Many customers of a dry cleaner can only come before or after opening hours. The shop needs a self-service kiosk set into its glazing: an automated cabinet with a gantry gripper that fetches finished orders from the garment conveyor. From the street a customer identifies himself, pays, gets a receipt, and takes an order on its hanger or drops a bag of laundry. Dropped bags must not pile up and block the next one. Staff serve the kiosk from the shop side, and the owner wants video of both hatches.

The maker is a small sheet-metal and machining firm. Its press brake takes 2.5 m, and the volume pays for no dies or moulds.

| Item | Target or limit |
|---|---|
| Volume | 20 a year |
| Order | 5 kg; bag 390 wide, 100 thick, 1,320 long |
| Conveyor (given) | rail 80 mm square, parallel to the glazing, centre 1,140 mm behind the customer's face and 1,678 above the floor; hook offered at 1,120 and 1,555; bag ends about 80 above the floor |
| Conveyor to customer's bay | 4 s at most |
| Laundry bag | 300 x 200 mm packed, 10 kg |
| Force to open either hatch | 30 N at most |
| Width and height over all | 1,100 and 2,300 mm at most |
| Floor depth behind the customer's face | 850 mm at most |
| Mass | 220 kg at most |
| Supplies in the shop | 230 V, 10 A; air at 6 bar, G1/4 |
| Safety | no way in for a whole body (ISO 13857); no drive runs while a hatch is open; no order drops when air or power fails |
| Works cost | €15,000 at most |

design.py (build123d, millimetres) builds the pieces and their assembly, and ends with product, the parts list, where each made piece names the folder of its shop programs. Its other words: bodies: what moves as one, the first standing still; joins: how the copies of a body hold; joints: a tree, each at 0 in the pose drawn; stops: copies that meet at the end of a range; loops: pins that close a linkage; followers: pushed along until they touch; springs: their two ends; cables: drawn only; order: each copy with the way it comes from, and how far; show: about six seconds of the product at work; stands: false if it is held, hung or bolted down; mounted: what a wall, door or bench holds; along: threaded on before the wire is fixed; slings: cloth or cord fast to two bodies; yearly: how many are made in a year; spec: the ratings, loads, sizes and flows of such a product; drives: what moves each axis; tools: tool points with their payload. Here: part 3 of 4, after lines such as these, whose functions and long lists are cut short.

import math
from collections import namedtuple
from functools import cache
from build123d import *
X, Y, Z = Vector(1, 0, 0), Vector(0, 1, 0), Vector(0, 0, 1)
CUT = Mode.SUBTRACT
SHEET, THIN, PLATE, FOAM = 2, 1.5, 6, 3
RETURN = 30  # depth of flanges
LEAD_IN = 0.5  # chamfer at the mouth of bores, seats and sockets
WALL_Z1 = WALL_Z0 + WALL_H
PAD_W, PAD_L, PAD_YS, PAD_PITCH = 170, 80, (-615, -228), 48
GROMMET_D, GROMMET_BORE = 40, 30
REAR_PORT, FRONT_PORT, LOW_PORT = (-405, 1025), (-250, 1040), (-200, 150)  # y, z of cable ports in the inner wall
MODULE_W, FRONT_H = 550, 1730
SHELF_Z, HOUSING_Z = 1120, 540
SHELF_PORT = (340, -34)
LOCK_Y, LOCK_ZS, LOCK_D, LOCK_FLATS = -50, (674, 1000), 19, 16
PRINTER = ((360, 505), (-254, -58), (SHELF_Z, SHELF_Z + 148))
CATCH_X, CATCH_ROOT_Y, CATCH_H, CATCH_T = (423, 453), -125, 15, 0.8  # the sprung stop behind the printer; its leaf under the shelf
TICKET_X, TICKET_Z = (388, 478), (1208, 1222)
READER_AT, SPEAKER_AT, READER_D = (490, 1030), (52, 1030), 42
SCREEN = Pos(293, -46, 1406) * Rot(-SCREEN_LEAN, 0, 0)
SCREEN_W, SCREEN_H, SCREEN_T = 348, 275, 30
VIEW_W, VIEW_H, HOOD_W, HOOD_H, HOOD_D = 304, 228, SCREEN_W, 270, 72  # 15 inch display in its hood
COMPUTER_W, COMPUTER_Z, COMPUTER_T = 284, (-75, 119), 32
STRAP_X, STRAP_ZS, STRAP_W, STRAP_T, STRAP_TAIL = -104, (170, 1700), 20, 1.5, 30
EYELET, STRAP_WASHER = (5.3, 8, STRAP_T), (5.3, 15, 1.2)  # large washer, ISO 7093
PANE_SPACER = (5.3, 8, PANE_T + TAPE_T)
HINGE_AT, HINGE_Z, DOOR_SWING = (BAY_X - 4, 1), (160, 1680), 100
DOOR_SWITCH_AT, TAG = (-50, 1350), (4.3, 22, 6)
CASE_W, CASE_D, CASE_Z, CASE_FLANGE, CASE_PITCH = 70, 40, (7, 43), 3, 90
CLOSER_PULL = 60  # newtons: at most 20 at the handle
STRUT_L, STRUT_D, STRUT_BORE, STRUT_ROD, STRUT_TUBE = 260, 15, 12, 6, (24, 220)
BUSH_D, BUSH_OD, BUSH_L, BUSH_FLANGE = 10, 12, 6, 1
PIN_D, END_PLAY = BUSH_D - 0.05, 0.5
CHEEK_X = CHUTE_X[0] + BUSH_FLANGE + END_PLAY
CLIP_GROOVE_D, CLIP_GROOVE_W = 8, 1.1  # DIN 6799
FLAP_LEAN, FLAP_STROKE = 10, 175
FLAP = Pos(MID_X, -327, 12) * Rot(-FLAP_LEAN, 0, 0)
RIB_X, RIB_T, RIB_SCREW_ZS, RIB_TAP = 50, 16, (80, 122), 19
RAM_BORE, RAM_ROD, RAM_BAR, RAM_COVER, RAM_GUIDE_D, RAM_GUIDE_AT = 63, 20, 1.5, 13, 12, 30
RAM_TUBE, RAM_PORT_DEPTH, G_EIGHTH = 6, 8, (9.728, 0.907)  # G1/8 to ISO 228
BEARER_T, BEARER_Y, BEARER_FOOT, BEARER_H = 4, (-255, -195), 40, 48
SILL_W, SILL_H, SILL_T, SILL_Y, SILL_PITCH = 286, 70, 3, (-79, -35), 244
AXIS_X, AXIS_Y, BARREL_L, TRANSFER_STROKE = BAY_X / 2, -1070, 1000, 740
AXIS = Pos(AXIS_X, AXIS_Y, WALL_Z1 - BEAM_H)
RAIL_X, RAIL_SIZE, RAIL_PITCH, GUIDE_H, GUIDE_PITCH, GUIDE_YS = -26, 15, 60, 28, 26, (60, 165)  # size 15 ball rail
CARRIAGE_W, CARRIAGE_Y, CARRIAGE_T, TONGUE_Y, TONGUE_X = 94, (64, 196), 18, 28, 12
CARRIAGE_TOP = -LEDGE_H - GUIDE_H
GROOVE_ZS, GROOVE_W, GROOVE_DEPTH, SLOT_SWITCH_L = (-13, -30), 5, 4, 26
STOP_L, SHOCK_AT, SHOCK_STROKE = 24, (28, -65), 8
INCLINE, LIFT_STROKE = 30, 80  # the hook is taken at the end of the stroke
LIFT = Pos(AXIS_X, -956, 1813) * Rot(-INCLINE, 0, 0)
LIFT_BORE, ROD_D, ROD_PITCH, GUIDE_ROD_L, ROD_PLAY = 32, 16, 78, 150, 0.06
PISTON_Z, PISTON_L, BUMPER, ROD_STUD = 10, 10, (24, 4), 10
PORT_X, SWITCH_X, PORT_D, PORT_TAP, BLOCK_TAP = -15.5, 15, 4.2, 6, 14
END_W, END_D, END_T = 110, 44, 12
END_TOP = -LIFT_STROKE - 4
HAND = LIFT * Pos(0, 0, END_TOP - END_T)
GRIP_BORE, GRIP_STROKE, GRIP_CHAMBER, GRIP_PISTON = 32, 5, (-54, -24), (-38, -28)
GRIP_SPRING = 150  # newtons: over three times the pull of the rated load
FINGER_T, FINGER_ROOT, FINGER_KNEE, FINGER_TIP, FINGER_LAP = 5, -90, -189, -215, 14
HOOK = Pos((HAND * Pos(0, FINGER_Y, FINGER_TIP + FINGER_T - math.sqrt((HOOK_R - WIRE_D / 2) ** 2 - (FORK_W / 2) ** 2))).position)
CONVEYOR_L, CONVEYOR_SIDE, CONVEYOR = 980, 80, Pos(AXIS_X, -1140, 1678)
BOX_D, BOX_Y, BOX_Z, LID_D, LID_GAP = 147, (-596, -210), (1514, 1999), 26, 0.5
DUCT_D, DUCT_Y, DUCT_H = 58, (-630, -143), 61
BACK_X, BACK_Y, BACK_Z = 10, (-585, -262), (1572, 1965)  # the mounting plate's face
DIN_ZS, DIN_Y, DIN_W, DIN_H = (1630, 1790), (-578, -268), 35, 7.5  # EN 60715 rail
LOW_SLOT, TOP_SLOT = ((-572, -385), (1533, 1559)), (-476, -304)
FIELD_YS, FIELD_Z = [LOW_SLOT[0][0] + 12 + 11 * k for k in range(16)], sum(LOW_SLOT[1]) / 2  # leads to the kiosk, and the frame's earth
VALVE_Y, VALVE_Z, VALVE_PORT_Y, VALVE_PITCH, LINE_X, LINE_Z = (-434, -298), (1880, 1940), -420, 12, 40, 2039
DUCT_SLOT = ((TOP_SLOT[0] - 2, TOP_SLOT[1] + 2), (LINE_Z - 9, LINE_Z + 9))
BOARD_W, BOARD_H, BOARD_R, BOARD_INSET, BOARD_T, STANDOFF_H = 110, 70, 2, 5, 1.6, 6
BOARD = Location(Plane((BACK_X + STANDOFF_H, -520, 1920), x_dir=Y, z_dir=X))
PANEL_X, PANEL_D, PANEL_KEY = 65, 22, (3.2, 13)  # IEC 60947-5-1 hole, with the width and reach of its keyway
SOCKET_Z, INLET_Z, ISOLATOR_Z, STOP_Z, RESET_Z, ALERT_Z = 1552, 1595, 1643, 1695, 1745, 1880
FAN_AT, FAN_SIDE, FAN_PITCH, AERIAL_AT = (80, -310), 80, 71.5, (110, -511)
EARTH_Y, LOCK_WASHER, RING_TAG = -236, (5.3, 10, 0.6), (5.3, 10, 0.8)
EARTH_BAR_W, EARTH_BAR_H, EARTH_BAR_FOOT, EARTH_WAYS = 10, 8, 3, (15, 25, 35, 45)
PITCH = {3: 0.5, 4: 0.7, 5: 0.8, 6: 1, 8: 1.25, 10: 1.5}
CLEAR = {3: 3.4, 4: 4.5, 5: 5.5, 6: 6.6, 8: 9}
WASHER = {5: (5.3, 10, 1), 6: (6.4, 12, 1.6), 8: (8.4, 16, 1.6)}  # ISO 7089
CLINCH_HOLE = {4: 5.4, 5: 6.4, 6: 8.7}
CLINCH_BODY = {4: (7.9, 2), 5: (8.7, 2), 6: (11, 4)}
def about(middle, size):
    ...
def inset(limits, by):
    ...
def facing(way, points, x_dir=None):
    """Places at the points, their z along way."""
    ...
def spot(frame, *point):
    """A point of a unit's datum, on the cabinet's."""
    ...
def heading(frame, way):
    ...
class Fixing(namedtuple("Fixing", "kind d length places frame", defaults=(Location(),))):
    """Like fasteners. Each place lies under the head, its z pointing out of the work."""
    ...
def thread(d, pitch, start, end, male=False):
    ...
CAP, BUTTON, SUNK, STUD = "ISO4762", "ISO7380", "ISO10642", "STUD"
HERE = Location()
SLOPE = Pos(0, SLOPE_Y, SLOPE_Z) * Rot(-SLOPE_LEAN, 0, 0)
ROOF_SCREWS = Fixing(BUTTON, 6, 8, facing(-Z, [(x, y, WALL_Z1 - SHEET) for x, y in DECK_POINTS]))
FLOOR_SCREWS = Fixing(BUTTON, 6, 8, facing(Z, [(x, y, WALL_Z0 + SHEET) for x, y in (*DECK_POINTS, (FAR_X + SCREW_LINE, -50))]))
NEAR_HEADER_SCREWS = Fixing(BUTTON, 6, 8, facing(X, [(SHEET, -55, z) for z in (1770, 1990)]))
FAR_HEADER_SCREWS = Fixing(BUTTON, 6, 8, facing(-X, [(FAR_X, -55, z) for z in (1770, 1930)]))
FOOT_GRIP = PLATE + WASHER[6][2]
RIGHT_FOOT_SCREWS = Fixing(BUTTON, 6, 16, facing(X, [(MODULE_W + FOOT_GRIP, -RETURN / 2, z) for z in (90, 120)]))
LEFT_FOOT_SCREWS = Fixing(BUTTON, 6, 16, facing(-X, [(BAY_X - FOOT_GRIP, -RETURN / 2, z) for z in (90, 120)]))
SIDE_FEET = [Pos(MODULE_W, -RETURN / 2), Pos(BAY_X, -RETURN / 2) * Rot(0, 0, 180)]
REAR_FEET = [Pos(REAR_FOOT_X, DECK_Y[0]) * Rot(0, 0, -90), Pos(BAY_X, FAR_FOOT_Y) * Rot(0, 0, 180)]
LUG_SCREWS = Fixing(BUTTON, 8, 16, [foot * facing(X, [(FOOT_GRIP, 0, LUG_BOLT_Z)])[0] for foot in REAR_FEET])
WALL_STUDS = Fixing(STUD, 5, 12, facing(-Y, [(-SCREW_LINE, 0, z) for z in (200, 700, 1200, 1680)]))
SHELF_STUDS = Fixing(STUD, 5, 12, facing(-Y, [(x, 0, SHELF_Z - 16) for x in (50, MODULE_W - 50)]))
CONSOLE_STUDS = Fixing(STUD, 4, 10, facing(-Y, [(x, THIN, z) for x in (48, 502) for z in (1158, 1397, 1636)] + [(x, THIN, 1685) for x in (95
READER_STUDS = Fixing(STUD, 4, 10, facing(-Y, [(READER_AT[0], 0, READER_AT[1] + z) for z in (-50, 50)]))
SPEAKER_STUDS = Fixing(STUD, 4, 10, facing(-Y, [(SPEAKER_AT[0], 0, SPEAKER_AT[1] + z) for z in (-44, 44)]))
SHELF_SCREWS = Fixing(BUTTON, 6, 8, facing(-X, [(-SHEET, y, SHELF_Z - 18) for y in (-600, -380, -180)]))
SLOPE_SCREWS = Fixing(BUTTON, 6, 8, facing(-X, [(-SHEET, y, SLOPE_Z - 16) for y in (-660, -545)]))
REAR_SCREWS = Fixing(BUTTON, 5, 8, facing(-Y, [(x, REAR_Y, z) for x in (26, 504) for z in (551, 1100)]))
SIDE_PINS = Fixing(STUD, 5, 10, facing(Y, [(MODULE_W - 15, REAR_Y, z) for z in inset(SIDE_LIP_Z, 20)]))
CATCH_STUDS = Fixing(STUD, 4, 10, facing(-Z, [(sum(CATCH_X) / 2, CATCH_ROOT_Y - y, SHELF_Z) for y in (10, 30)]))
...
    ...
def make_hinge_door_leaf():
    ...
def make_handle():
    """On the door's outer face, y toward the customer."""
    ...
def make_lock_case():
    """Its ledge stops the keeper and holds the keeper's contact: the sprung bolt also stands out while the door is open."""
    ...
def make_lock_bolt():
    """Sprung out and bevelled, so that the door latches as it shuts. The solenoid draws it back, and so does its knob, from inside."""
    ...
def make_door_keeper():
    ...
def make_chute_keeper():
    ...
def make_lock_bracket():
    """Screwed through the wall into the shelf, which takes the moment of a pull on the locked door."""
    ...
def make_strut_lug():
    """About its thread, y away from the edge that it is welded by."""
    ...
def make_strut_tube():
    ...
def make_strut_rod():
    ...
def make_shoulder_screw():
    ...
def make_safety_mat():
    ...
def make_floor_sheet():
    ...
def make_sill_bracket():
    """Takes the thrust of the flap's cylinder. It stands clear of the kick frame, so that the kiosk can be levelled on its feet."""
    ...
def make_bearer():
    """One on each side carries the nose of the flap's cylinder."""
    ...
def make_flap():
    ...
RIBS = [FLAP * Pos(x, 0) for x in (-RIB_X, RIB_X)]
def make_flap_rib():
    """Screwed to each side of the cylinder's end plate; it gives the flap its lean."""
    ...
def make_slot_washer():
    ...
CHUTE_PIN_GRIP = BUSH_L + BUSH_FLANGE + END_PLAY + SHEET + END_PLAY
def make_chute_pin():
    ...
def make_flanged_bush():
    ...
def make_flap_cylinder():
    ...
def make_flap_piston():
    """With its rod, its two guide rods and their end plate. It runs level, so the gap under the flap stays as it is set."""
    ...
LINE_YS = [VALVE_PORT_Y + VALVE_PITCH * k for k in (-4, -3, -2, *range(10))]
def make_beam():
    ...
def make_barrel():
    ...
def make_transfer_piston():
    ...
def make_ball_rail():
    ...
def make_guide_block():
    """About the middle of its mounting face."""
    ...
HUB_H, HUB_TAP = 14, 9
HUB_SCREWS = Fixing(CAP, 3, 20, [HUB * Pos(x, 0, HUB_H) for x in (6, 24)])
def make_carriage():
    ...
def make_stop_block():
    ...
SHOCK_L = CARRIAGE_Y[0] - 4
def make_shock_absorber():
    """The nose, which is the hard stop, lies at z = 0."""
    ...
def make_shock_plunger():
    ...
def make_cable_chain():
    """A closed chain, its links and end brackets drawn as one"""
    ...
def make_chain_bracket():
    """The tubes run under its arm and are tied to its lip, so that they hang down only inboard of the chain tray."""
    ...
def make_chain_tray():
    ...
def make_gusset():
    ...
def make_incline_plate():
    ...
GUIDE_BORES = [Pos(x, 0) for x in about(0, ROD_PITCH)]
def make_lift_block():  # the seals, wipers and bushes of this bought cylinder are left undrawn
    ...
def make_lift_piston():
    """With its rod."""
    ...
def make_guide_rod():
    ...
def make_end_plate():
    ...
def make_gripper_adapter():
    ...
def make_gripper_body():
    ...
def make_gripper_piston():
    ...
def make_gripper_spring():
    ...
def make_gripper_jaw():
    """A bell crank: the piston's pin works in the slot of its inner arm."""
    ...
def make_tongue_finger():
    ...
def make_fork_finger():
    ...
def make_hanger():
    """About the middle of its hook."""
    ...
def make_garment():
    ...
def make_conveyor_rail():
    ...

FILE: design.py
# ---------------------------------------------------------------- control cabinet


def make_control_cabinet():
    floor, side = (BOX_Z[0], BOX_Z[0] + THIN), (BOX_Y[1] - THIN, BOX_Y[1])
    with BuildPart() as box:
        pan("x", 0, BOX_D, BOX_Y, BOX_Z, THIN, RETURN)
        window("x", (0, THIN), *LOW_SLOT, 8)
        window("z", (BOX_Z[1] - THIN, BOX_Z[1]), (12, LINE_X + 8), TOP_SLOT, 6)
        slots("z", floor, [(FAN_AT[0], FAN_AT[1] + 8 * k) for k in range(-3, 4)], 56, 5)
        slots("y", side, [(PANEL_X, 1935 + 8 * k) for k in range(6)], 90, 4)
        rounds([Pos(*AERIAL_AT)], 6.5, *floor, CUT)
        panel_holes(PANEL_PLACES, THIN)
        rounds(facing(Y, [(PANEL_X - 25, BOX_Y[1], ALERT_Z)]), 14, -THIN, 0, CUT)
        clearance(DUCT_SCREWS, FAN_SCREWS, ALERT_SCREWS)
        clinch_holes(BOX_SCREWS, LID_SCREWS)
        rounds(EARTH_STUDS.places[:1], EARTH_STUDS.d, 0, THIN, CUT)
        rounds(BACK_STANDOFFS.places, STANDOFF_D[4], 0, THIN, CUT)
    return box.part


def make_cabinet_lid():
    with BuildPart() as lid:
        pan("x", BOX_D + THIN, BOX_D + THIN - LID_D, inset(BOX_Y, -THIN - LID_GAP - 0.5), inset(BOX_Z, -THIN - LID_GAP - 0.5), THIN)
        clearance(LID_SCREWS)
        rounds(EARTH_STUDS.places[1:2], EARTH_STUDS.d, 0, THIN, CUT)
    return lid.part


def make_mounting_plate():
    with BuildPart() as plate:
        window("x", (BACK_X - SHEET, BACK_X), BACK_Y, BACK_Z, 4, Mode.ADD)
        clearance(BACK_SCREWS)
        clinch_holes(DIN_SCREWS, VALVE_SCREWS)
        rounds(BOARD_STANDOFFS.on(HERE), STANDOFF_D[3], 0, SHEET, CUT)
    return plate.part


def make_duct():
    floor = (BOX_Z[1], BOX_Z[1] + THIN)
    with BuildPart() as duct:
        pan("x", DUCT_D, 0, DUCT_Y, (floor[0], floor[0] + DUCT_H), THIN)
        window("z", floor, (12, LINE_X + 8), TOP_SLOT, 6)
        clinch_holes(DUCT_SCREWS)
    return duct.part


def make_driver_board():
    with BuildPart() as board:
        window("z", (0, BOARD_T), about(0, BOARD_W), about(0, BOARD_H), BOARD_R, Mode.ADD)
        holes(BOARD_SCREWS, 3.2, BOARD_T)
    return board.part


def make_din_rail():
    """EN 60715, 35 x 7.5; z = 0 along its middle."""
    half, top = DIN_W / 2, BACK_X + DIN_H
    edge = [(BACK_X, 13.5), (top - 1, 13.5), (top - 1, half), (top, half), (top, 12.5), (BACK_X + 1, 12.5)]
    with BuildPart() as rail:
        prism("y", DIN_Y, edge + [(x, -z) for x, z in edge[::-1]])
        clearance(DIN_SCREWS, frame=Pos(0, 0, DIN_ZS[0]))
    return rail.part


def din_unit(name):
    """A stepped housing whose foot clips behind the lips of the rail."""
    rail, y, width, height, depth = DIN_UNITS[name]
    z, top, span = DIN_ZS[rail], BACK_X + DIN_H, about(y, width)
    with BuildPart() as unit:
        block((top - 4, BACK_X + depth - 12), span, about(z, height))
        block((top, BACK_X + depth), span, about(z, height * 0.55))
        block((top - 1, top), span, about(z, DIN_W), CUT)
        block((BACK_X, top), span, about(z, DIN_W - 1.2), CUT)
        if name in ("Terminal strip", "Controller"):
            rounds(facing(X, [(BACK_X + depth - 12, span[0] + 10 * k, z + s * (height / 2 - 6)) for k in range(1, width // 10) for s in (-1, 1)]), 4.5, 0, -4, CUT)
    return unit.part


def make_valve_manifold():
    with BuildPart() as manifold:
        block((BACK_X, BACK_X + 8), inset(VALVE_Y, -12), VALVE_Z)
        block((BACK_X, LINE_X + 8), VALVE_Y, VALVE_Z)
        for k in range(5):
            block((LINE_X + 8, LINE_X + 36), about(VALVE_PORT_Y + VALVE_PITCH * (2 * k + 0.5), 20), (VALVE_Z[0] - 12, VALVE_Z[1] - 4))
        rounds([Pos(LINE_X, VALVE_PORT_Y + VALVE_PITCH * k, VALVE_Z[1]) for k in range(10)], 10, 0, 8)
        clearance(VALVE_SCREWS)
    return manifold.part


def make_fan():
    z = (BOX_Z[0] + THIN, BOX_Z[0] + THIN + 25)
    with BuildPart() as fan:
        window("z", z, about(FAN_AT[0], FAN_SIDE), about(FAN_AT[1], FAN_SIDE), 4, Mode.ADD)
        rounds([Pos(*FAN_AT)], FAN_SIDE - 5, *z, CUT)
        rounds([Pos(*FAN_AT)], 32, *z)
        with Locations((*FAN_AT, sum(z) / 2)), PolarLocations(27, 7):
            Box(26, 18, 1.5, rotation=(40, 0, 0))
        holes(FAN_SCREWS, 4, 12)
    return fan.part


def make_alert_screen():
    face = BOX_Y[1] + 16
    with BuildPart() as screen:
        window("y", (BOX_Y[1], face), about(PANEL_X, 104), about(ALERT_Z, 76), 5, Mode.ADD)
        window("y", (face - 1, face), about(PANEL_X, 90), about(ALERT_Z, 58))
        holes(ALERT_SCREWS, 4, 10)
    return screen.part


def panel_device(head):
    """A device for a 22 mm panel hole; head is its outline outside the panel."""
    with BuildPart() as device:
        turned([(0, -38), (PANEL_D / 2 - 1, -38), (PANEL_D / 2 - 1, -14), (PANEL_D / 2, -14), (PANEL_D / 2, 0), *head])
        block(about(0, PANEL_KEY[0] - 0.4), (0, PANEL_KEY[1] - 0.4), (-1, 0))
    return device.part


def make_stop_button():
    return panel_device([(15, 0), (15, 12), (10, 12), (10, 18), (20, 18), (20, 26), (14, 30), (0, 30)])


def make_reset_button():
    return panel_device([(15, 0), (15, 10), (11, 10), (11, 12), (0, 12)])


def make_door_switch():
    return panel_device([(14, 0), (14, 10), (12, 12), (0, 12)])


def make_earth_bar():
    """On its stud, with a screw terminal for each earth wire."""
    side = about(0, EARTH_BAR_W)
    with BuildPart() as bar:
        block((-6, EARTH_WAYS[0]), side, (0, EARTH_BAR_FOOT))
        block((EARTH_WAYS[0] - 5, EARTH_WAYS[-1] + 5), side, (0, EARTH_BAR_H))
        rounds([Pos(x, 0) for x in EARTH_WAYS], 6, EARTH_BAR_H, EARTH_BAR_H + 3)
        rounds(facing(Y, [(x, 0, EARTH_BAR_H / 2) for x in EARTH_WAYS]), 3.5, side[0], 2, CUT)
        rounds([HERE], RING_TAG[0], 0, EARTH_BAR_H, CUT)
    return bar.part

def make_isolator():
    with BuildPart() as isolator:
        add(panel_device([(22, 0), (22, 6), (14, 6), (14, 14), (0, 14)]))
        block((-4, 4), (-18, 18), (6, 26))
    return isolator.part


def make_panel_socket():
    return panel_device([(15, 0), (15, 4), (12, 4), (12, 12), (9, 12), (9, 2), (0, 2)])


def make_aerial():
    with BuildPart() as aerial:
        turned([(0, -10), (3, -10), (3, 0), (5, 0), (5, 8), (3, 10), (2.5, 58), (0, 60)])
    return aerial.part


# ---------------------------------------------------------------- bought units of the module


def jack(places, oversize=0, mode=CUT):
    """The nose of a plug, or its socket. One corner is cut off as a key."""
    w, t = (JACK_W + oversize) / 2, (JACK_T + oversize) / 2
    for plane in map(Plane, places):
        with BuildSketch(plane) as outline:
            Polygon((-w, -t), (w, -t), (w, t - JACK_KEY), (w - JACK_KEY, t), (-w, t), align=None)
        extrude(outline.sketch, JACK_DEPTH, dir=-plane.z_dir, mode=mode)


def sockets(unit, frame=HERE):
    jack([frame.inverse() * place for place in SOCKETS[unit]])


def make_lead_plug():
    with BuildPart() as plug:
        window("z", (0, CONNECTOR_L), about(0, JACK_W + 3), about(0, JACK_T + 3), 1.5, Mode.ADD)
        jack([HERE], JACK_GRIP, Mode.ADD)
        chamfer(plug.edges().group_by(Axis.Z)[0], LEAD_IN)
    return plug.part


def make_touchscreen():
    """A panel PC: the computer lies behind the display, and their ports in its edge."""
    with BuildPart() as screen:
        window("y", (-SCREEN_T, 0), about(0, SCREEN_W), about(0, SCREEN_H), 2, Mode.ADD)
        window("y", (-SCREEN_T - COMPUTER_T, -SCREEN_T), about(0, COMPUTER_W), COMPUTER_Z, 2, Mode.ADD)
        holes(CLAMP_SCREWS, 4, 12)
        sockets("Touchscreen", SCREEN)
    return screen.part


def make_printer():
    with BuildPart() as printer:
        block(*PRINTER)
        fillet([e for e in printer.edges() if e.center().Z > SHELF_Z + 1], 14)
    return printer.part


def make_paper_guide():
    """Its nose stands in the panel's slot and a lip bears behind it, so that a pull on the ticket moves nothing."""
    front = -RETURN - 1
    with BuildPart() as guide:
        block(inset(PRINTER[0], 8), (PRINTER[1][1], front), (SHELF_Z + 2, SHELF_Z + 118))
        block(TICKET_X, (front, THIN), TICKET_Z)
        block(TICKET_X, (-SHEET - 4, -SHEET), (TICKET_Z[0] - 8, TICKET_Z[0]))
        block(inset(TICKET_X, 3), (front, THIN), inset(TICKET_Z, 5), CUT)  # for 80 mm paper
        sockets("Paper guide")
    return guide.part


def make_camera():
    """A board camera in its case, looking along y."""
    with BuildPart() as camera:
        block((-19, 19), (0, 27), (-16, 16))
        rounds(facing(Y, [(0, 0, 0)]), 14, 27, 36)
        block((-19, 19), (36, 42), (-16, 28))
        rounds(facing(Y, [(0, 42, 0)]), 10, -3, 0, CUT)
        holes(CLIP_SCREWS, 3, 9, frame=CAMERAS[0])
        holes(CONVEYOR_CAMERA_SCREWS, 3, 9)
        holes(CHUTE_CAMERA_SCREWS, 3, 9)
    return camera.part


def make_bay_camera():
    with BuildPart() as camera:
        turned([(0, -11), (6, -11), (6, 0), (8, 0), (8, 26), (6, 30), (5, 45), (0, 45)])
    return camera.part


def make_recorder():
    with BuildPart() as recorder:
        window("y", RECORDER[1], RECORDER[0], RECORDER[2], 5, Mode.ADD)
        holes(RECORDER_SCREWS, 4, 10)
        sockets("Recorder", SLOPE)
    return recorder.part


def make_card_reader():
    x, z = READER_AT
    with BuildPart() as reader:
        block(about(x, 56), (-SHEET - 2, -SHEET), about(z, 116))
        block(about(x, 56), (-READER_D, -SHEET), about(z, 80))
        window("y", (-SHEET, 16), about(x, 40), about(z, 70), 3, Mode.ADD)
        block(about(x, 2), (2, 16), about(z, 70), CUT)
        stud_holes(READER_STUDS, clear=True)
        sockets("Card reader")
    return reader.part


def make_speaker():
    x, z = SPEAKER_AT
    centre = facing(-Y, [(x, -SHEET, z)])
    with BuildPart() as speaker:
        window("y", (-SHEET - 2, -SHEET), about(x, 66), about(z, 102), 14, Mode.ADD)
        with Locations(centre[0] * Pos(0, 0, 2)):
            Cone(31, 16, 16, align=(Align.CENTER, Align.CENTER, Align.MIN))
        rounds(centre, 32, 18, 30)
        with Locations(*centre):
            Cone(28, 10, 14, align=(Align.CENTER, Align.CENTER, Align.MIN), mode=CUT)
        stud_holes(SPEAKER_STUDS, clear=True)
    return speaker.part


def make_bay_light():
    with BuildPart() as light:
        window("z", LIGHT_Z, (-SHEET - 14, -SHEET), about(LIGHT_Y, 24), 3, Mode.ADD)
        holes(LIGHT_SCREWS, 4, 10)
    return light.part


def make_garment_sensor():
    y, z = BEAM_SENSOR_AT
    with BuildPart() as sensor:
        block((-SHEET - 22, -SHEET), about(y, 12), about(z, 34))
        rounds(facing(-X, [(-SHEET - 22, y, z + k) for k in (-6, 6)]), 8, -1, 0, CUT)
        holes(SENSOR_SCREWS, 3, 10)
    return sensor.part


def make_air_unit():
    """Filter-regulator with its bowl and knob, then the dump valve with its coil and the pressure switch."""
    regulator, valve = Pos(25, AIR_Y[0] + 25), Pos(25, AIR_Y[1] - 25)
    with BuildPart() as unit:
        window("z", AIR_Z, (0, 50), AIR_Y, 4, Mode.ADD)
        rounds([regulator], 38, AIR_Z[0] - 70, AIR_Z[0])
        rounds([regulator], 30, AIR_Z[1], AIR_Z[1] + 36)
        rounds([valve], 24, AIR_Z[1], AIR_Z[1] + 28)
        rounds([valve], 20, AIR_Z[0] - 32, AIR_Z[0])
        rounds(facing(X, [(50, AIR_Y[0] + 25, sum(AIR_Z) / 2)]), 36, 0, 14)
        rounds([AIR_INLET], G_QUARTER[0], 0, -INLET_DEPTH, CUT)
        holes(AIR_SCREWS, 5, 12)
    return unit.part


def make_cam_lock():
    with BuildPart() as lock:
        turned([(0, -8), (LOCK_D / 2, -8), (LOCK_D / 2, 0), (11.5, 0), (11.5, 1.5), (9, 3), (0, 3)])
        block((-1, 1), (-5, 5), (1.5, 3), CUT)
        for s in (-1, 1):
            block((s * LOCK_FLATS / 2, s * LOCK_D), about(0, LOCK_D), (-8, 0), CUT)
        rounds([HERE], 5, -8, -0.5, CUT)
    return lock.part


def make_lock_cam():
    """Cranked, so that it bears behind the front panel's return."""
    with BuildPart() as cam:
        prism("y", (-8, 8), [(-8, -10), (17, -10), (23, -4), (34, -4), (34, -SHEET), (22, -SHEET), (16, -8), (-8, -8)])
        rounds([HERE], CLEAR[5], -10, -8, CUT)
    return cam.part


def make_cylinder_switch():
    with BuildPart() as switch:
        window("z", (0, 6), (-4, 22), (-4, 4), 1.5, Mode.ADD)
        rounds([HERE], CLEAR[3], 0, 6, CUT)
    return switch.part


def make_slot_switch():
    """Flush in the barrel's groove, where its own screw wedges it."""
    with BuildPart() as switch:
        block(about(0, SLOT_SWITCH_L), about(0, GROOVE_W), (0, GROOVE_DEPTH))
        rounds([Pos(4 - SLOT_SWITCH_L / 2, 0)], 2, GROOVE_DEPTH - 1.5, GROOVE_DEPTH, CUT)
    return switch.part


def make_silencer():
    """On a bulkhead union for a 6 mm tube."""
    with BuildPart() as silencer:
        turned([(3.1, -14), (6, -14), (6, 0), (9, 0), (9, 6), (8, 6), (8, 36), (0, 36), (0, 30), (3.1, 30)])
    return silencer.part


def make_sensor_hub():
    with BuildPart() as hub:
        window("z", (0, HUB_H), (0, 30), (-8, 8), 2, Mode.ADD)
        clearance(HUB_SCREWS, depth=HUB_H, frame=HUB)
    return hub.part


ELBOW_OUTLET = (16, 0, 14)


def banjo(height, body=10, stud=(5, 4), bore=2.5, tube=4):
    """A swivel fitting with a push-in outlet; M5 for 4 mm tube, unless its sizes are given."""
    with BuildPart() as fitting:
        rounds([HERE], stud[0], -stud[1], 0)
        rounds([HERE], body, 0, height)
        rounds(facing(X, [(0, 0, ELBOW_OUTLET[2])]), tube + 5, 0, ELBOW_OUTLET[0])
        rounds([HERE], bore, -stud[1], ELBOW_OUTLET[2] - 2, CUT)
        rounds(facing(X, [(0, 0, ELBOW_OUTLET[2])]), tube + 0.4, -2, ELBOW_OUTLET[0], CUT)
    return fitting.part


def make_air_elbow():
    return banjo(20)


def make_flap_elbow():
    return banjo(22, 14, (G_EIGHTH[0], RAM_PORT_DEPTH - 2), 5, RAM_TUBE)


BRANCH_Z, PILOT_Z = ELBOW_OUTLET[2], 25


def make_check_valve():
    """Opposite its inlet, a branch feeds the other valve's pilot."""
    ports = facing(-X, [(0, 0, z) for z in (BRANCH_Z, PILOT_Z)])
    with BuildPart() as valve:
        add(banjo(32))
        rounds(ports, 9, 3, ELBOW_OUTLET[0])
        rounds(ports, 4.4, 0, ELBOW_OUTLET[0], CUT)
    return valve.part


def make_grommet():
    bore, seat, rim = GROMMET_BORE / 2, GROMMET_D / 2, GROMMET_D / 2 + 1.5
    with BuildPart() as grommet:
        turned([(bore, -SHEET - 3), (seat, -SHEET - 3), (rim, -SHEET), (seat, -SHEET), (seat, 0), (rim, 0), (rim, 3), (bore, 3)])
    return grommet.part


def entry_seal(through, slot, ys, z, d):
    """A grommet whose holes close on the leads and take their weight."""
    with BuildPart() as grommet:
        window("x", through, *slot, 8, Mode.ADD)
        for rim in ((through[0] - 2, through[0]), (through[1], through[1] + 2)):
            window("x", rim, *(inset(side, -1.5) for side in slot), 9.5, Mode.ADD)
        rounds(facing(X, [(0, y, z) for y in ys]), d, *inset(through, -2), CUT)
    return grommet.part


def make_slot_grommet():
    return entry_seal((-SHEET, THIN), LOW_SLOT, FIELD_YS, FIELD_Z, 4.6)


def make_duct_grommet():
    return entry_seal((-SHEET, 0), DUCT_SLOT, LINE_YS, LINE_Z, 6.1)


# ---------------------------------------------------------------- standard parts

CAP_HEAD = {3: 5.5, 4: 7, 5: 8.5, 6: 10}
BUTTON_HEAD = {3: 5.7, 4: 7.6, 5: 9.5, 6: 10.5, 8: 14}
NUT = {4: (7, 3.2), 5: (8, 4.7), 6: (10, 5.2)}
STANDOFF_D = {3: 4.2, 4: 7.1}


@cache
def ring(bore, outside, length):
    with BuildPart() as part:
        rounds([HERE], outside, 0, length)
        rounds([HERE], bore, 0, length, CUT)
    return part.part


@cache
def make_nut(d, flats, height):
    with BuildPart() as nut:
        with BuildSketch():
            RegularPolygon(flats / 2, 6, major_radius=False)
            Circle(d / 2, mode=CUT)
        extrude(amount=height)
    return nut.part


@cache
def make_screw(kind, d, length):
    head = {CAP: lambda: [(CAP_HEAD[d] / 2, 0), (CAP_HEAD[d] / 2, 0.9 * d), (0.45 * CAP_HEAD[d], d), (0, d)],
            BUTTON: lambda: [(BUTTON_HEAD[d] / 2, 0), (BUTTON_HEAD[d] / 2, 0.08 * d), (0.38 * BUTTON_HEAD[d], 0.35 * d), (0.4 * d, 0.55 * d), (0, 0.55 * d)],
            SUNK: lambda: [(1.12 * d, 0), (0, 0)]}[kind]()
    with BuildPart() as screw:
        turned([(0, -length), (0.4 * d, -length), (d / 2, 0.1 * d - length), (d / 2, -0.62 * d if kind == SUNK else 0), *head])
        with BuildSketch(Plane.XY.offset(head[-1][1])):
            RegularPolygon(d * (0.4 if kind == CAP else 0.31), 6, major_radius=False)
        extrude(amount=-0.4 * d, mode=CUT)
    return screw.part


@cache
def make_fastener(kind, d, length):
    if kind in (CAP, BUTTON, SUNK):
        return make_screw(kind, d, length)
    if kind == "ISO4032":
        return make_nut(d, *NUT[d])
    if kind == "ISO7089":
        return ring(*WASHER[d])
    if kind == "ISO7093":
        return ring(*STRAP_WASHER)
    if kind == "STANDOFF":
        return ring(d, STANDOFF_D[d], length)
    with BuildPart() as part:
        if kind == "CLINCH":
            shank, (body, height) = CLINCH_HOLE[d] / 2, CLINCH_BODY[d]
            turned([(d / 2, -0.9), (shank, -0.9), (shank, 0), (body / 2, 0), (body / 2, height), (d / 2, height)])
        else:
            turned([(0, 0), (d / 2, 0), (d / 2, length - 0.5), (d / 2 - 0.5, length), (0, length)])
    return part.part


def make_e_clip():
    with BuildPart() as clip:
        add(ring(CLIP_GROOVE_D, 16, 1))
        prism("z", (0, 1), [(0, 0), (2.2, -3.4), (9, -5), (9, 5), (2.2, 3.4)], mode=CUT)
    return clip.part


# ---------------------------------------------------------------- assembly

STRAP_GRIP = SHEET + STRAP_T + STRAP_WASHER[2]
EARTH_TAGS = [p * Pos(0, 0, LOCK_WASHER[2] + NUT[5][1]) for p in EARTH_SEATS.places]  # between the two nuts of each stud: the earth bar, or one ring tag
FASTENERS = {
    "Roof screw": ROOF_SCREWS, "Floor screw": FLOOR_SCREWS, "Lug screw": LUG_SCREWS, "Lug washer": LUG_SCREWS.washers(),
    "Right foot washer": RIGHT_FOOT_SCREWS.washers(), "Left foot washer": LEFT_FOOT_SCREWS.washers(),
    "Inner header screw": NEAR_HEADER_SCREWS, "Inner header nut": NEAR_HEADER_SCREWS.clinch(2 * SHEET),
    "Outer header screw": FAR_HEADER_SCREWS, "Outer header nut": FAR_HEADER_SCREWS.clinch(2 * SHEET),
    "Right foot screw": RIGHT_FOOT_SCREWS, "Right foot nut": RIGHT_FOOT_SCREWS.clinch(FOOT_GRIP + SHEET),
    "Left foot screw": LEFT_FOOT_SCREWS, "Left foot nut": LEFT_FOOT_SCREWS.clinch(FOOT_GRIP + 2 * SHEET),
    "Wall stud": WALL_STUDS, "Wall nut": WALL_STUDS.nuts(2 * SHEET),
    "Shelf stud": SHELF_STUDS, "Shelf stud nut": SHELF_STUDS.nuts(2 * SHEET),
    "Console stud": CONSOLE_STUDS, "Console nut": CONSOLE_STUDS.nuts(THIN + SHEET),
    "Reader stud": READER_STUDS, "Reader nut": READER_STUDS.nuts(2 * SHEET),
    "Speaker stud": SPEAKER_STUDS, "Speaker nut": SPEAKER_STUDS.nuts(2 * SHEET),
    "Shelf screw": SHELF_SCREWS, "Shelf nut": SHELF_SCREWS.clinch(2 * SHEET),
    "Slope screw": SLOPE_SCREWS, "Slope nut": SLOPE_SCREWS.clinch(2 * SHEET),
    "Rear panel screw": REAR_SCREWS, "Rear panel nut": REAR_SCREWS.clinch(2 * SHEET), "Cam screw": CAM_SCREWS,
    "Side pin": SIDE_PINS, "Catch stud": CATCH_STUDS, "Catch nut": CATCH_STUDS.nuts(SHEET + CATCH_T), "Clamp screw": CLAMP_SCREWS, "Clip screw": CLIP_SCREWS,
    "Conveyor camera screw": CONVEYOR_CAMERA_SCREWS, "Chute camera screw": CHUTE_CAMERA_SCREWS,
    "Light screw": LIGHT_SCREWS, "Sensor screw": SENSOR_SCREWS, "Air unit screw": AIR_SCREWS, "Recorder screw": RECORDER_SCREWS,
    "Door handle screw": DOOR_HANDLE_SCREWS, "Chute handle screw": CHUTE_HANDLE_SCREWS,
    "Door lock screw": DOOR_LOCK_SCREWS, "Lock bracket screw": LOCK_BRACKET_SCREWS, "Lock bracket nut": LOCK_BRACKET_SCREWS.clinch(PLATE + 2 * SHEET),
    "Chute lock stud": CHUTE_LOCK_STUDS, "Chute lock nut": CHUTE_LOCK_STUDS.nuts(SHEET + CASE_FLANGE), "Cheek nut": CHEEK_NUTS,
    "Tag stud": TAG_STUDS, "Tag nut": TAG_STUDS.nuts(SHEET + TAG[2]), "Pane stud": PANE_STUDS, "Pane nut": PANE_STUDS.nuts(2 * SHEET + PANE_SPACER[2]),
    "Post screw": POST_SCREWS, "Post nut": POST_SCREWS.clinch(3 * SHEET),
    "Leaf stud": LEAF_STUDS, "Leaf nut": LEAF_STUDS.nuts(2 * SHEET),
    "Panel strap stud": PANEL_STRAP_STUDS, "Panel strap washer": PANEL_STRAP_STUDS.washers(SHEET + STRAP_T, "ISO7093"), "Panel strap nut": PANEL_STRAP_STUDS.nuts(STRAP_GRIP),
    "Door strap stud": DOOR_STRAP_STUDS, "Door strap washer": DOOR_STRAP_STUDS.washers(SHEET + STRAP_T, "ISO7093"), "Door strap nut": DOOR_STRAP_STUDS.nuts(STRAP_GRIP),
    "Rib screw": RIB_SCREWS, "Push screw": PUSH_SCREWS, "Bearer screw": BEARER_SCREWS, "Bearer stud": BEARER_STUDS, "Bearer nut": BEARER_STUDS.nuts(SHEET + BEARER_T),
    "Sill stud": SILL_STUDS, "Sill stud nut": SILL_STUDS.nuts(SHEET + SILL_T), "Sill screw": SILL_SCREWS,
    "Beam screw": BEAM_SCREWS, "Barrel screw": BARREL_SCREWS, "Rail screw": RAIL_SCREWS, "Guide screw": GUIDE_SCREWS,
    "Gusset screw": GUSSET_SCREWS, "Gusset dowel": GUSSET_DOWELS, "Stop screw": STOP_SCREWS,
    "Bracket screw": BRACKET_SCREWS, "Fixed end screw": FIXED_END_SCREWS, "Moving end screw": MOVING_END_SCREWS,
    "Moving end nut": MOVING_END_SCREWS.clinch(3 + SHEET), "DIN rail nut": DIN_SCREWS.clinch(1 + SHEET), "Manifold nut": VALVE_SCREWS.clinch(8 + SHEET),
    "Tray screw": TRAY_SCREWS, "Tray nut": TRAY_SCREWS.clinch(SHEET + THIN), "Hub screw": HUB_SCREWS, "Switch screw": SWITCH_SCREWS,
    "Incline screw": INCLINE_SCREWS, "Block screw": BLOCK_SCREWS, "Adapter screw": ADAPTER_SCREWS,
    "Gripper screw": GRIPPER_SCREWS, "Tongue screw": TONGUE_SCREWS, "Fork screw": FORK_SCREWS, "Tongue dowel": TONGUE_DOWELS, "Fork dowel": FORK_DOWELS,
    "Cabinet screw": BOX_SCREWS, "Cabinet nut": BOX_SCREWS.clinch(SHEET + THIN),
    "Lid screw": LID_SCREWS, "Lid nut": LID_SCREWS.clinch(2 * THIN), "Duct screw": DUCT_SCREWS, "Duct nut": DUCT_SCREWS.clinch(2 * THIN),
    "Plate screw": BACK_SCREWS, "Plate standoff": BACK_STANDOFFS, "Board screw": BOARD_SCREWS, "Board standoff": BOARD_STANDOFFS,
    "DIN rail screw": DIN_SCREWS, "Manifold screw": VALVE_SCREWS, "Fan screw": FAN_SCREWS, "Alert screen screw": ALERT_SCREWS,
    "Earth stud": EARTH_STUDS, "Earth nut": EARTH_SEATS.nuts(LOCK_WASHER[2]),
    "Earth top nut": Fixing("ISO4032", EARTH_STUDS.d, 0, [p * Pos(0, 0, t) for p, t in zip(EARTH_TAGS, (EARTH_BAR_FOOT, RING_TAG[2], RING_TAG[2]))]),
}

PIVOT_LUGS = [Location(Plane(p.position, x_dir=Y.cross(heading(p, Z)) * -1, z_dir=heading(p, Z))) for p in CHUTE_BUSHES]
CHUTE_PINS = [p * Pos(0, 0, BUSH_FLANGE + END_PLAY + SHEET) for p in CHUTE_BUSHES]
E_CLIPS = [pin * Pos(0, 0, -CHUTE_PIN_GRIP - CLIP_GROOVE_W + 0.05) for pin in CHUTE_PINS]
STRUT_LUGS = [Location(Plane(p.position, x_dir=away.cross(heading(p, Z)), z_dir=heading(p, Z))) for p, away in zip(STRUT_PINS, (-X, -Y, -Y))]
PANEL_NUTS = [p * Pos(0, 0, -THIN - 6) for p in PANEL_PLACES] + [p * Pos(0, 0, -SHEET - 6) for p in (BAY_STOP, DOOR_SWITCH)]
AERIAL = facing(-Z, [(*AERIAL_AT, BOX_Z[0])])[0]
PLUGGED = [(unit, place) for unit, places in SOCKETS.items() for place in places]
GROMMETS = facing(X, [(0, *at) for at in (REAR_PORT, FRONT_PORT, LOW_PORT)]) + [Pos(*SHELF_PORT, SHELF_Z)]


def fitted(name):
    fixing = FASTENERS[name]
    return [fixing.frame * place * make_fastener(fixing.kind, fixing.d, fixing.length) for place in fixing.places]


def placed(places, piece):
    return [place * piece for place in places]


if __name__ == "__main__":
    assembly = Compound(children=[
        make_bay_floor(),  # Bay floor-1
        make_inner_wall(),  # Inner wall-1
        make_outer_wall(),  # Outer wall-1
        make_roof(),  # Roof-1
        *placed([Pos(AXIS_X, y, WALL_Z1 + 2 * PLATE) for y in PAD_YS], make_roof_pad()),  # Roof pad
        make_header(),  # Header-1
        *placed(SIDE_FEET, make_side_foot()),  # Side foot
        *placed(REAR_FEET, make_rear_foot()),  # Rear foot
        *placed(REAR_FEET, make_foot_lug()),  # Foot lug
        *placed(GROMMETS, make_grommet()),  # Grommet
        make_front_panel(),  # Front panel-1
        make_kick_frame(),  # Kick frame-1
        make_console_plate(),  # Console plate-1
        SCREEN * make_screen_hood(),  # Screen hood-1
        *placed([SCREEN * Pos(x, 0) for x in (-HOOD_W / 2 - SHEET, HOOD_W / 2)], make_screen_ear()),  # Screen ear
        SCREEN * make_screen_gasket(),  # Screen gasket-1
        SCREEN * make_touchscreen(),  # Touchscreen-1
        SCREEN * make_screen_clamp(),  # Screen clamp-1
        make_camera_clip(),  # Camera clip-1
        *placed(CAMERAS, make_camera()),  # Camera
        BAY_CAMERA * make_bay_camera(),  # Bay camera-1
        BAY_CAMERA * Pos(0, 0, -SHEET - 6) * make_nut(12, 18, 6),  # Camera nut-1
        make_card_reader(),  # Card reader-1
        make_speaker(),  # Speaker-1
        make_printer(),  # Printer-1
        make_paper_guide(),  # Paper guide-1
        make_chute_housing(),  # Chute housing-1
        make_chute_slope(),  # Chute slope-1
        make_chute_baffle(),  # Chute baffle-1
        *placed([Pos(BAFFLE_X[0] - SHEET, 0), Pos(BAFFLE_X[1], 0)], make_baffle_side()),  # Baffle side
        make_printer_stop(),  # Printer stop-1
        make_rear_panel(),  # Rear panel-1
        make_side_panel(),  # Side panel-1
        *placed(LOCKS, make_cam_lock()),  # Cam lock
        *placed([lock * Pos(0, 0, -SHEET - 4) for lock in LOCKS], make_nut(LOCK_D, 22, 4)),  # Cam lock nut
        *placed(LOCKS, make_lock_cam()),  # Lock cam
        SLOPE * make_recorder(),  # Recorder-1
        *placed([place for unit, place in PLUGGED], make_lead_plug()),  # Lead plug
        make_air_unit(),  # Air unit-1
        make_bay_light(),  # Bay light-1
        make_garment_sensor(),  # Garment sensor-1
        make_safety_mat(),  # Safety mat-1
        SILENCER * make_silencer(),  # Silencer-1
        SILENCER * Pos(0, 0, -SHEET - 6) * make_nut(12, 18, 6),  # Silencer nut-1
        *placed(PIVOT_LUGS, make_pivot_lug()),  # Pivot lug
        *placed(CHUTE_BUSHES, make_flanged_bush()),  # Flanged bush
        *placed(CHUTE_PINS, make_chute_pin()),  # Chute pin
        *placed(E_CLIPS, make_e_clip()),  # Pin clip
        make_chute_door(),  # Chute door-1
        *placed([Pos(CHEEK_X, 0), Pos(MODULE_W - CHEEK_X - SHEET, 0)], make_chute_cheek()),  # Chute cheek
        make_customer_door(),  # Customer door-1
        make_glazing_tape(),  # Glazing tape-1
        make_door_pane(),  # Door window-1
        *placed([p * Pos(0, 0, SHEET) for p in PANE_STUDS.places], ring(*PANE_SPACER)),  # Pane spacer
        make_window_frame(),  # Window frame-1
        make_door_seal(),  # Door seal-1
        Pos(0, 0, STRAP_ZS[0]) * make_lower_door_strap(),  # Lower door strap-1
        Pos(0, 0, STRAP_ZS[1]) * make_door_strap(),  # Door strap-1
        *placed([p * Pos(0, 0, SHEET) for p in PANEL_STRAP_STUDS.places + DOOR_STRAP_STUDS.places], ring(*EYELET)),  # Strap eyelet

        Pos(*HINGE_AT) * make_hinge_post_leaf(),  # Hinge post leaf-1
        Pos(*HINGE_AT) * make_hinge_door_leaf(),  # Hinge door leaf-1
        *placed([grip * Pos(0, SHEET) for grip in (DOOR_GRIP, CHUTE_GRIP)], make_handle()),  # Handle
        make_lock_bracket(),  # Lock bracket-1
        *placed([DOOR_LOCK, CHUTE_LOCK], make_lock_case()),  # Lock case
        *placed([DOOR_LOCK, CHUTE_LOCK], make_lock_bolt()),  # Lock bolt
        DOOR_LOCK * make_door_keeper(),  # Door keeper-1
        CHUTE_LOCK * make_chute_keeper(),  # Chute keeper-1
        DOOR_SWITCH * make_door_switch(),  # Door switch-1
        TAG_STUDS.places[0] * Pos(0, 0, SHEET) * ring(*TAG),  # Door tag-1
        *placed(STRUT_LUGS, make_strut_lug()),  # Strut lug
        *placed(STRUT_PINS, make_shoulder_screw()),  # Shoulder screw
        CLOSER * make_strut_tube(),  # Closer tube-1
        CLOSER * make_strut_rod(),  # Closer rod-1
        DAMPER * make_strut_tube(),  # Damper tube-1
        DAMPER * make_strut_rod(),  # Damper rod-1
        make_floor_sheet(),  # Floor sheet-1
        make_sill_bracket(),  # Sill bracket-1
        *placed(BEARERS, make_bearer()),  # Bearer
        FLAP * make_flap(),  # Flap-1
        *placed(RIBS, make_flap_rib()),  # Flap rib
        *placed([FLAP * p * Pos(0, 0, -2) for p in RIB_SCREWS.places], make_slot_washer()),  # Rib washer
        make_flap_cylinder(),  # Flap cylinder-1
        make_flap_piston(),  # Flap piston-1
        AXIS * make_beam(),  # Beam-1
        AXIS * make_barrel(),  # Transfer barrel-1
        AXIS * make_transfer_piston(),  # Transfer piston-1
        AXIS * make_ball_rail(),  # Ball rail-1
        *placed([AXIS * Pos(RAIL_X, y, CARRIAGE_TOP) for y in GUIDE_YS], make_guide_block()),  # Guide block
        *placed([AXIS * Pos(0, y) for y in STOP_YS], make_stop_block()),  # Stop block
        *placed(SHOCKS, make_shock_absorber()),  # Shock absorber
        *placed([SHOCKS[0], SHOCKS[1] * Pos(0, 0, SHOCK_STROKE)], make_shock_plunger()),  # Shock plunger
        *placed([p * Pos(0, 0, STOP_L - CARRIAGE_Y[0]) for p in SHOCKS], make_nut(10, 16, 5)),  # Shock nut
        AXIS * make_carriage(),  # Carriage-1
        AXIS * make_chain_bracket(),  # Chain bracket-1
        make_cable_chain(),  # Cable chain-1
        make_chain_tray(),  # Chain tray-1
        HUB * make_sensor_hub(),  # Sensor hub-1
        LIFT * make_gusset(),  # Gusset-1
        LIFT * make_incline_plate(),  # Incline plate-1
        LIFT * make_lift_block(),  # Lift block-1
        LIFT * make_lift_piston(),  # Lift piston-1
        *placed([LIFT * p for p in GUIDE_BORES], make_guide_rod()),  # Guide rod
        *placed(CHECK_VALVES, make_check_valve()),  # Check valve
        *placed(ELBOWS, make_air_elbow()),  # Air elbow
        *placed(RAM_ELBOWS, make_flap_elbow()),  # Flap elbow
        *placed(SWITCHES, make_cylinder_switch()),  # Cylinder switch
        *placed(SLOT_SWITCHES, make_slot_switch()),  # Slot switch
        HAND * make_end_plate(),  # End plate-1
        HAND * make_gripper_adapter(),  # Gripper adapter-1
        HAND * make_gripper_body(),  # Gripper body-1
        HAND * make_gripper_piston(),  # Gripper piston-1
        HAND * make_gripper_spring(),  # Gripper spring-1
        *placed(JAWS, make_gripper_jaw()),  # Gripper jaw
        JAWS[0] * make_tongue_finger(),  # Tongue finger-1
        JAWS[1] * make_fork_finger(),  # Fork finger-1
        HOOK * make_hanger(),  # Hanger-1
        HOOK * make_garment(),  # Garment bag-1
        CONVEYOR * make_conveyor_rail(),  # Conveyor rail-1
        make_control_cabinet(),  # Control cabinet-1
        make_slot_grommet(),  # Slot grommet-1
        make_duct_grommet(),  # Duct grommet-1
        *placed(EARTH_SEATS.places, ring(*LOCK_WASHER)),  # Earth lock washer
        EARTH_TAGS[0] * make_earth_bar(),  # Earth bar-1
        *placed(EARTH_TAGS[1:], ring(*RING_TAG)),  # Ring tag
        make_cabinet_lid(),  # Cabinet lid-1
        make_duct(),  # Duct-1
        make_mounting_plate(),  # Mounting plate-1
        *placed([Pos(0, 0, z) for z in DIN_ZS], make_din_rail()),  # DIN rail
        din_unit("Terminal strip"),  # Terminal strip-1
        din_unit("Power supply"),  # Power supply-1
        din_unit("Circuit breaker"),  # Circuit breaker-1
        din_unit("Controller"),  # Controller-1
        din_unit("Safety relay"),  # Safety relay-1
        din_unit("Router"),  # Router-1
        BOARD * make_driver_board(),  # Driver board-1
        make_valve_manifold(),  # Valve manifold-1
        make_fan(),  # Fan-1
        make_alert_screen(),  # Alert screen-1
        *placed([PANEL_PLACES[0], BAY_STOP], make_stop_button()),  # Stop button
        PANEL_PLACES[1] * make_isolator(),  # Isolator-1
        PANEL_PLACES[2] * make_panel_socket(),  # Mains inlet-1
        PANEL_PLACES[3] * make_panel_socket(),  # Conveyor socket-1
        PANEL_PLACES[4] * make_reset_button(),  # Reset button-1
        *placed(PANEL_NUTS, make_nut(PANEL_D, 27, 6)),  # Panel nut
        AERIAL * make_aerial(),  # Aerial-1
        AERIAL * Pos(0, 0, -THIN - NUT[6][1]) * make_nut(6, *NUT[6]),  # Aerial nut-1
        *fitted("Roof screw"),  # Roof screw
        *fitted("Floor screw"),  # Floor screw
        *fitted("Lug screw"),  # Lug screw
        *fitted("Lug washer"),  # Lug washer
        *fitted("Right foot washer"),  # Right foot washer
        *fitted("Left foot washer"),  # Left foot washer
        *fitted("Inner header screw"),  # Inner header screw
        *fitted("Inner header nut"),  # Inner header nut
        *fitted("Outer header screw"),  # Outer header screw
        *fitted("Outer header nut"),  # Outer header nut
        *fitted("Right foot screw"),  # Right foot screw
        *fitted("Right foot nut"),  # Right foot nut
        *fitted("Left foot screw"),  # Left foot screw
        *fitted("Left foot nut"),  # Left foot nut
        *fitted("Wall stud"),  # Wall stud
        *fitted("Wall nut"),  # Wall nut
        *fitted("Shelf stud"),  # Shelf stud
        *fitted("Shelf stud nut"),  # Shelf stud nut
        *fitted("Console stud"),  # Console stud
        *fitted("Console nut"),  # Console nut
        *fitted("Reader stud"),  # Reader stud
        *fitted("Reader nut"),  # Reader nut
        *fitted("Speaker stud"),  # Speaker stud
        *fitted("Speaker nut"),  # Speaker nut
        *fitted("Shelf screw"),  # Shelf screw
        *fitted("Shelf nut"),  # Shelf nut
        *fitted("Slope screw"),  # Slope screw
        *fitted("Slope nut"),  # Slope nut
        *fitted("Rear panel screw"),  # Rear panel screw
        *fitted("Rear panel nut"),  # Rear panel nut
        *fitted("Cam screw"),  # Cam screw
        *fitted("Side pin"),  # Side pin
        *fitted("Catch stud"),  # Catch stud
        *fitted("Catch nut"),  # Catch nut
        *fitted("Clamp screw"),  # Clamp screw
        *fitted("Clip screw"),  # Clip screw
        *fitted("Conveyor camera screw"),  # Conveyor camera screw
        *fitted("Chute camera screw"),  # Chute camera screw
        *fitted("Light screw"),  # Light screw
        *fitted("Sensor screw"),  # Sensor screw
        *fitted("Air unit screw"),  # Air unit screw
        *fitted("Recorder screw"),  # Recorder screw
        *fitted("Door handle screw"),  # Door handle screw
        *fitted("Chute handle screw"),  # Chute handle screw
        *fitted("Door lock screw"),  # Door lock screw
        *fitted("Lock bracket screw"),  # Lock bracket screw
        *fitted("Lock bracket nut"),  # Lock bracket nut
        *fitted("Chute lock stud"),  # Chute lock stud
        *fitted("Chute lock nut"),  # Chute lock nut
        *fitted("Cheek nut"),  # Cheek nut
        *fitted("Tag stud"),  # Tag stud
        *fitted("Tag nut"),  # Tag nut
        *fitted("Pane stud"),  # Pane stud
        *fitted("Pane nut"),  # Pane nut
        *fitted("Post screw"),  # Post screw
        *fitted("Post nut"),  # Post nut
        *fitted("Leaf stud"),  # Leaf stud
        *fitted("Leaf nut"),  # Leaf nut
        *fitted("Panel strap stud"),  # Panel strap stud
        *fitted("Panel strap washer"),  # Panel strap washer
        *fitted("Panel strap nut"),  # Panel strap nut
        *fitted("Door strap stud"),  # Door strap stud
        *fitted("Door strap washer"),  # Door strap washer
        *fitted("Door strap nut"),  # Door strap nut
        *fitted("Rib screw"),  # Rib screw
        *fitted("Push screw"),  # Push screw
        *fitted("Bearer screw"),  # Bearer screw
        *fitted("Bearer stud"),  # Bearer stud
        *fitted("Bearer nut"),  # Bearer nut
        *fitted("Sill stud"),  # Sill stud
        *fitted("Sill stud nut"),  # Sill stud nut
        *fitted("Sill screw"),  # Sill screw
        *fitted("Beam screw"),  # Beam screw
        *fitted("Barrel screw"),  # Barrel screw
        *fitted("Rail screw"),  # Rail screw
        *fitted("Guide screw"),  # Guide screw
        *fitted("Gusset screw"),  # Gusset screw
        *fitted("Gusset dowel"),  # Gusset dowel
        *fitted("Stop screw"),  # Stop screw
        *fitted("Bracket screw"),  # Bracket screw
        *fitted("Fixed end screw"),  # Fixed end screw
        *fitted("Moving end screw"),  # Moving end screw
        *fitted("Moving end nut"),  # Moving end nut
        *fitted("DIN rail nut"),  # DIN rail nut
        *fitted("Manifold nut"),  # Manifold nut
        *fitted("Tray screw"),  # Tray screw
        *fitted("Tray nut"),  # Tray nut
        *fitted("Hub screw"),  # Hub screw
        *fitted("Switch screw"),  # Switch screw
        *fitted("Incline screw"),  # Incline screw
        *fitted("Block screw"),  # Block screw
        *fitted("Adapter screw"),  # Adapter screw
        *fitted("Gripper screw"),  # Gripper screw
        *fitted("Tongue screw"),  # Tongue screw
        *fitted("Fork screw"),  # Fork screw
        *fitted("Tongue dowel"),  # Tongue dowel
        *fitted("Fork dowel"),  # Fork dowel
        *fitted("Cabinet screw"),  # Cabinet screw
        *fitted("Cabinet nut"),  # Cabinet nut
        *fitted("Lid screw"),  # Lid screw
        *fitted("Lid nut"),  # Lid nut
        *fitted("Duct screw"),  # Duct screw
        *fitted("Duct nut"),  # Duct nut
        *fitted("Plate screw"),  # Plate screw
        *fitted("Plate standoff"),  # Plate standoff
        *fitted("Board screw"),  # Board screw
        *fitted("Board standoff"),  # Board standoff
        *fitted("DIN rail screw"),  # DIN rail screw
        *fitted("Manifold screw"),  # Manifold screw
        *fitted("Fan screw"),  # Fan screw
        *fitted("Alert screen screw"),  # Alert screen screw
        *fitted("Earth stud"),  # Earth stud
        *fitted("Earth nut"),  # Earth nut
        *fitted("Earth top nut"),  # Earth top nut
    ])


# ---------------------------------------------------------------- parts list

RED, GREY, BRIGHT, SATIN, BLACK = "#d80000 paint", "#c4c6c4 paint", "aluminium", "#aeb2c6 paint", "black plastic"
DC01, S235, ALLOY, STAINLESS = "steel DC01", "mild steel S235", "aluminium 6061-T6", "stainless steel 304"


def made(material, finish, *names, **more):
    return {name: {"folder": name.lower().replace(" ", "_"), "material": material, "finish": finish, **more} for name in names}


def bought(what, finish, grams, **more):
    return {"bought": what, "finish": finish, "grams": grams, **more}


def ports(places, d, frame):
    return [thread(d, PITCH[d], spot(frame.inverse() * p, 0, 0, 0), spot(frame.inverse() * p, 0, 0, -6)) for p in places]


def coaxial(d, pitch, z0, z1, male=False):
    return [thread(d, pitch, (0, 0, z0), (0, 0, z1), male)]


RODLESS = f"rodless cylinder, 25 mm bore, {TRANSFER_STROKE} mm stroke, 6 bar"
BALL_GUIDE = "profile rail size 15 with two ball blocks"
GRIPPER = f"angular gripper with pneumatic cylinder, {GRIP_BORE} mm bore, 6 bar, and closing spring of {GRIP_SPRING} N"
GUIDED = f"guided cylinder, {LIFT_BORE} mm bore, {LIFT_STROKE} mm stroke, 6 bar, with bumpers, wipers and piston magnet"
RAM = f"guided cylinder, {RAM_BORE} mm bore, {FLAP_STROKE} mm stroke, {RAM_BAR} bar, with bumpers, wipers and piston magnet"
LOCK = "fail-secure solenoid lock 24 V 6 W, holding 1500 N, with sprung bolt, inside release, and two-channel contacts for bolt and keeper in series"
TRACTION_SPRING = f"gas traction spring {CLOSER_PULL} N, damped, {STRUT_L} between its eyes"
OIL_DAMPER = f"adjustable oil damper, 400 N, damping as it shortens, with a return spring of 5 to 20 N, {STRUT_L} between its eyes"
SHOCK, HINGE, PRINTER_UNIT = "shock absorber M10x1, 8 mm stroke", "continuous hinge 1520 x 2, pin 4", "receipt printer 24 V 2 A, 80 mm paper, with paper guide"
ROD_THREAD = coaxial(ROD_STUD, PITCH[ROD_STUD], END_TOP, END_TOP - END_T + 1, True)
PANEL_THREAD = coaxial(PANEL_D, 1.5, 0, -14, True)

pieces = {
    **made(S235, RED, "Bay floor", "Roof", "Roof pad", "Side foot", "Rear foot", "Foot lug", "Pivot lug", "Sill bracket", "Bearer",
           "Lock bracket", "Door keeper", "Chute keeper", "Strut lug"),
    **made(DC01, RED, "Inner wall", "Outer wall", "Header", "Front panel", "Kick frame", "Screen hood", "Screen ear", "Screen clamp", "Camera clip", "Chute housing",
           "Chute slope", "Chute baffle", "Baffle side", "Side panel", "Rear panel", "Chute door", "Chute cheek", "Customer door", "Window frame"),
    **made("stainless spring steel 301", RED, "Printer stop", flexible=True),
    **made(DC01, GREY, "Control cabinet", "Cabinet lid"),
    **made("galvanised steel DX51D", "zinc steel", "Mounting plate", "Chain tray", "Chain bracket"),
    **made(STAINLESS, "stainless steel", "Console plate", "Tongue finger", "Fork finger"),
    **made("galvanised steel DX51D", "#4a403e paint", "Floor sheet"),
    **made("stainless steel 303", "stainless steel", "Chute pin"),
    **made("aluminium 5052-H32", RED, "Flap"),
    **made("aluminium 5052-H32", SATIN, "Duct"),
    **made(ALLOY, "#aeb2c6 anodised aluminium", "Beam", "Gusset", "Incline plate"),
    **made(ALLOY, BRIGHT, "Carriage", "Gripper adapter"),
    **made(ALLOY, BRIGHT, "Stop block", threads=[thread(10, 1, *((SHOCK_AT[0], y, SHOCK_AT[1]) for y in (0, STOP_L)))]),
    **made(ALLOY, "black anodised aluminium", "Flap rib"),
    **made("PC", "clear", "Door window"),
    **made("foam", "black rubber", "Screen gasket"),
    **made("FR4", "green", "Driver board"),
    "Transfer barrel": bought(RODLESS, BRIGHT, 6000, material="aluminium",
                              threads=RAIL_SCREWS.threads(10, 13) + STOP_SCREWS.threads(19, 15) + ports(ELBOWS[:2], 5, AXIS)),
    "Transfer piston": bought(RODLESS, BRIGHT, 330, material="aluminium"),
    "Ball rail": bought(BALL_GUIDE, "steel", 1430),
    "Guide block": bought(BALL_GUIDE, "steel", 180, threads=first(GUIDE_SCREWS).threads(11, 7, AXIS * Pos(RAIL_X, GUIDE_YS[0], CARRIAGE_TOP))),
    "Shock absorber": bought(SHOCK, "blackened steel", 24, threads=coaxial(10, 1, -SHOCK_L, 0, True)),
    "Shock plunger": bought(SHOCK, "chrome", 3),
    "Shock nut": {"bought": "ISO4035 M10x1"},
    "Cable chain": bought("closed cable chain 54 x 20, radius 65, with steel end brackets and strain-relief combs", "#3a3a3a plastic", 380, material="PA6"),
    "Lift block": bought(GUIDED, BRIGHT, 1000, material="aluminium", threads=BLOCK_SCREWS.threads(5, BLOCK_TAP) + ports(CHECK_VALVES, 5, LIFT) + ports(SWITCHES[:2], 3, LIFT)),
    "Lift piston": bought(GUIDED, "chrome", 175, threads=ROD_THREAD),
    "Guide rod": bought(GUIDED, "chrome", 240, threads=ROD_THREAD),
    "End plate": bought(GUIDED, BRIGHT, 150, material="aluminium",
                        threads=ADAPTER_SCREWS.threads(7, END_T) + [thread(ROD_STUD, PITCH[ROD_STUD], spot(p, 0, 0, END_T), p.position) for p in (HERE, *GUIDE_BORES)]),
    "Check valve": bought("pilot-operated check valve M5 with push-in tee and pilot port", "nickel", 28, threads=coaxial(5, 0.8, 0, -4, True)),
    "Air elbow": bought("push-in swivel elbow M5", "nickel", 9, threads=coaxial(5, 0.8, 0, -4, True)),
    "Flap elbow": bought(f"push-in swivel elbow G1/8 for {RAM_TUBE} mm tube", "nickel", 18, threads=coaxial(*G_EIGHTH, 0, 2 - RAM_PORT_DEPTH, True)),
    "Cylinder switch": bought("magnetic cylinder switch, position sensor 24 V 0.1 A", BLACK, 8),
    "Slot switch": bought("magnetic cylinder switch for a 5 mm groove, with clamp screw, position sensor 24 V 0.1 A", BLACK, 2),
    "Sensor hub": bought("sensor junction box, three ways, 24 V 2 A", BLACK, 25),
    "Gripper body": bought(GRIPPER, BRIGHT, 340, material="aluminium", threads=GRIPPER_SCREWS.threads(4.5, 14) + ports(ELBOWS[2:4], 5, HAND) + ports(SWITCHES[2:3], 3, HAND)),
    "Gripper piston": bought(GRIPPER, "steel", 50),
    "Gripper spring": bought(GRIPPER, "steel", 10),
    "Gripper jaw": bought(GRIPPER, "blackened steel", 82, threads=TONGUE_SCREWS.threads(FINGER_T, 12)),
    "Flap cylinder": bought(RAM, "#a8aaa8 paint", 2400, material="aluminium",
                            threads=BEARER_SCREWS.threads(BEARER_T, 10) + SILL_SCREWS.threads(SILL_T, 12) + ports(SWITCHES[3:], 3, HERE)
                            + [thread(*G_EIGHTH, p.position, spot(p, 0, 0, -RAM_PORT_DEPTH)) for p in RAM_ELBOWS]),
    "Flap piston": bought(RAM, "chrome", 1200, threads=PUSH_SCREWS.threads(RIB_T, 12)),
    "Flanged bush": bought("polymer flanged bush 10 x 12 x 7", "dark grey plastic", 1, material="acetal (POM)"),
    "Pin clip": {"bought": "DIN6799 8"},
    "Pane spacer": bought("spacer 5.3 x 8 x 5", "stainless steel", 1),
    "Rib washer": bought("washer ISO 7093 M8", "blackened steel", 6),
    "Hinge post leaf": bought(HINGE, "stainless steel", 1100),
    "Hinge door leaf": bought(HINGE, "stainless steel", 600),
    "Glazing tape": bought("double-sided acrylic foam tape 8 x 1", "black rubber", 25, material="foam"),
    "Door seal": bought("self-adhesive pile strip 6 x 2", "black rubber", 6, material="felt"),
    "Door strap": bought("check strap of 20 mm webbing", "black plastic", 12, material="fabric"),
    "Lower door strap": bought("check strap of 20 mm webbing", "black plastic", 9, material="fabric"),
    "Strap eyelet": bought("steel eyelet 5.3 x 8 x 1.5", "stainless steel", 0.4),
    "Handle": bought("bow handle, 96 centres", "stainless steel", 130, threads=DOOR_HANDLE_SCREWS.threads(SHEET, 14, DOOR_GRIP * Pos(0, SHEET))),
    "Lock case": bought(LOCK, "zinc steel", 520),
    "Lock bolt": bought(LOCK, "stainless steel", 70),
    "Door switch": bought("coded non-contact safety switch 22 mm, sensor with two channels 24 V 0.1 A", "yellow plastic", 50, threads=PANEL_THREAD),
    "Door tag": bought("coded tag of the safety switch", "yellow plastic", 4),
    "Safety mat": bought("pressure-sensitive safety mat 220 x 390, four-wire sensor 24 V 0.1 A", "black rubber", 900, material="rubber NBR"),
    "Closer tube": bought(TRACTION_SPRING, "blackened steel", 130),
    "Closer rod": bought(TRACTION_SPRING, "chrome", 70),
    "Damper tube": bought(OIL_DAMPER, "blackened steel", 140),
    "Damper rod": bought(OIL_DAMPER, "chrome", 70),
    "Shoulder screw": bought("shoulder screw 8 x 12, M6 x 6", "stainless steel", 11, threads=coaxial(6, 1, 0, -PLATE, True)),
    "Cam lock": bought("cam lock M19x1", "blackened steel", 20, threads=coaxial(LOCK_D, 1, 0, -8, True) + coaxial(5, 0.8, -8, -0.5)),
    "Cam lock nut": bought("lock nut M19x1", "zinc steel", 5, threads=coaxial(LOCK_D, 1, 0, 4)),
    "Lock cam": bought("cranked cam for a cam lock", "zinc steel", 11),
    "Grommet": bought("open grommet 40 x 30", "black rubber", 5, material="rubber EPDM"),
    "Slot grommet": bought("split entry grommet with strain relief, 16 ways", "black rubber", 40, material="rubber EPDM"),
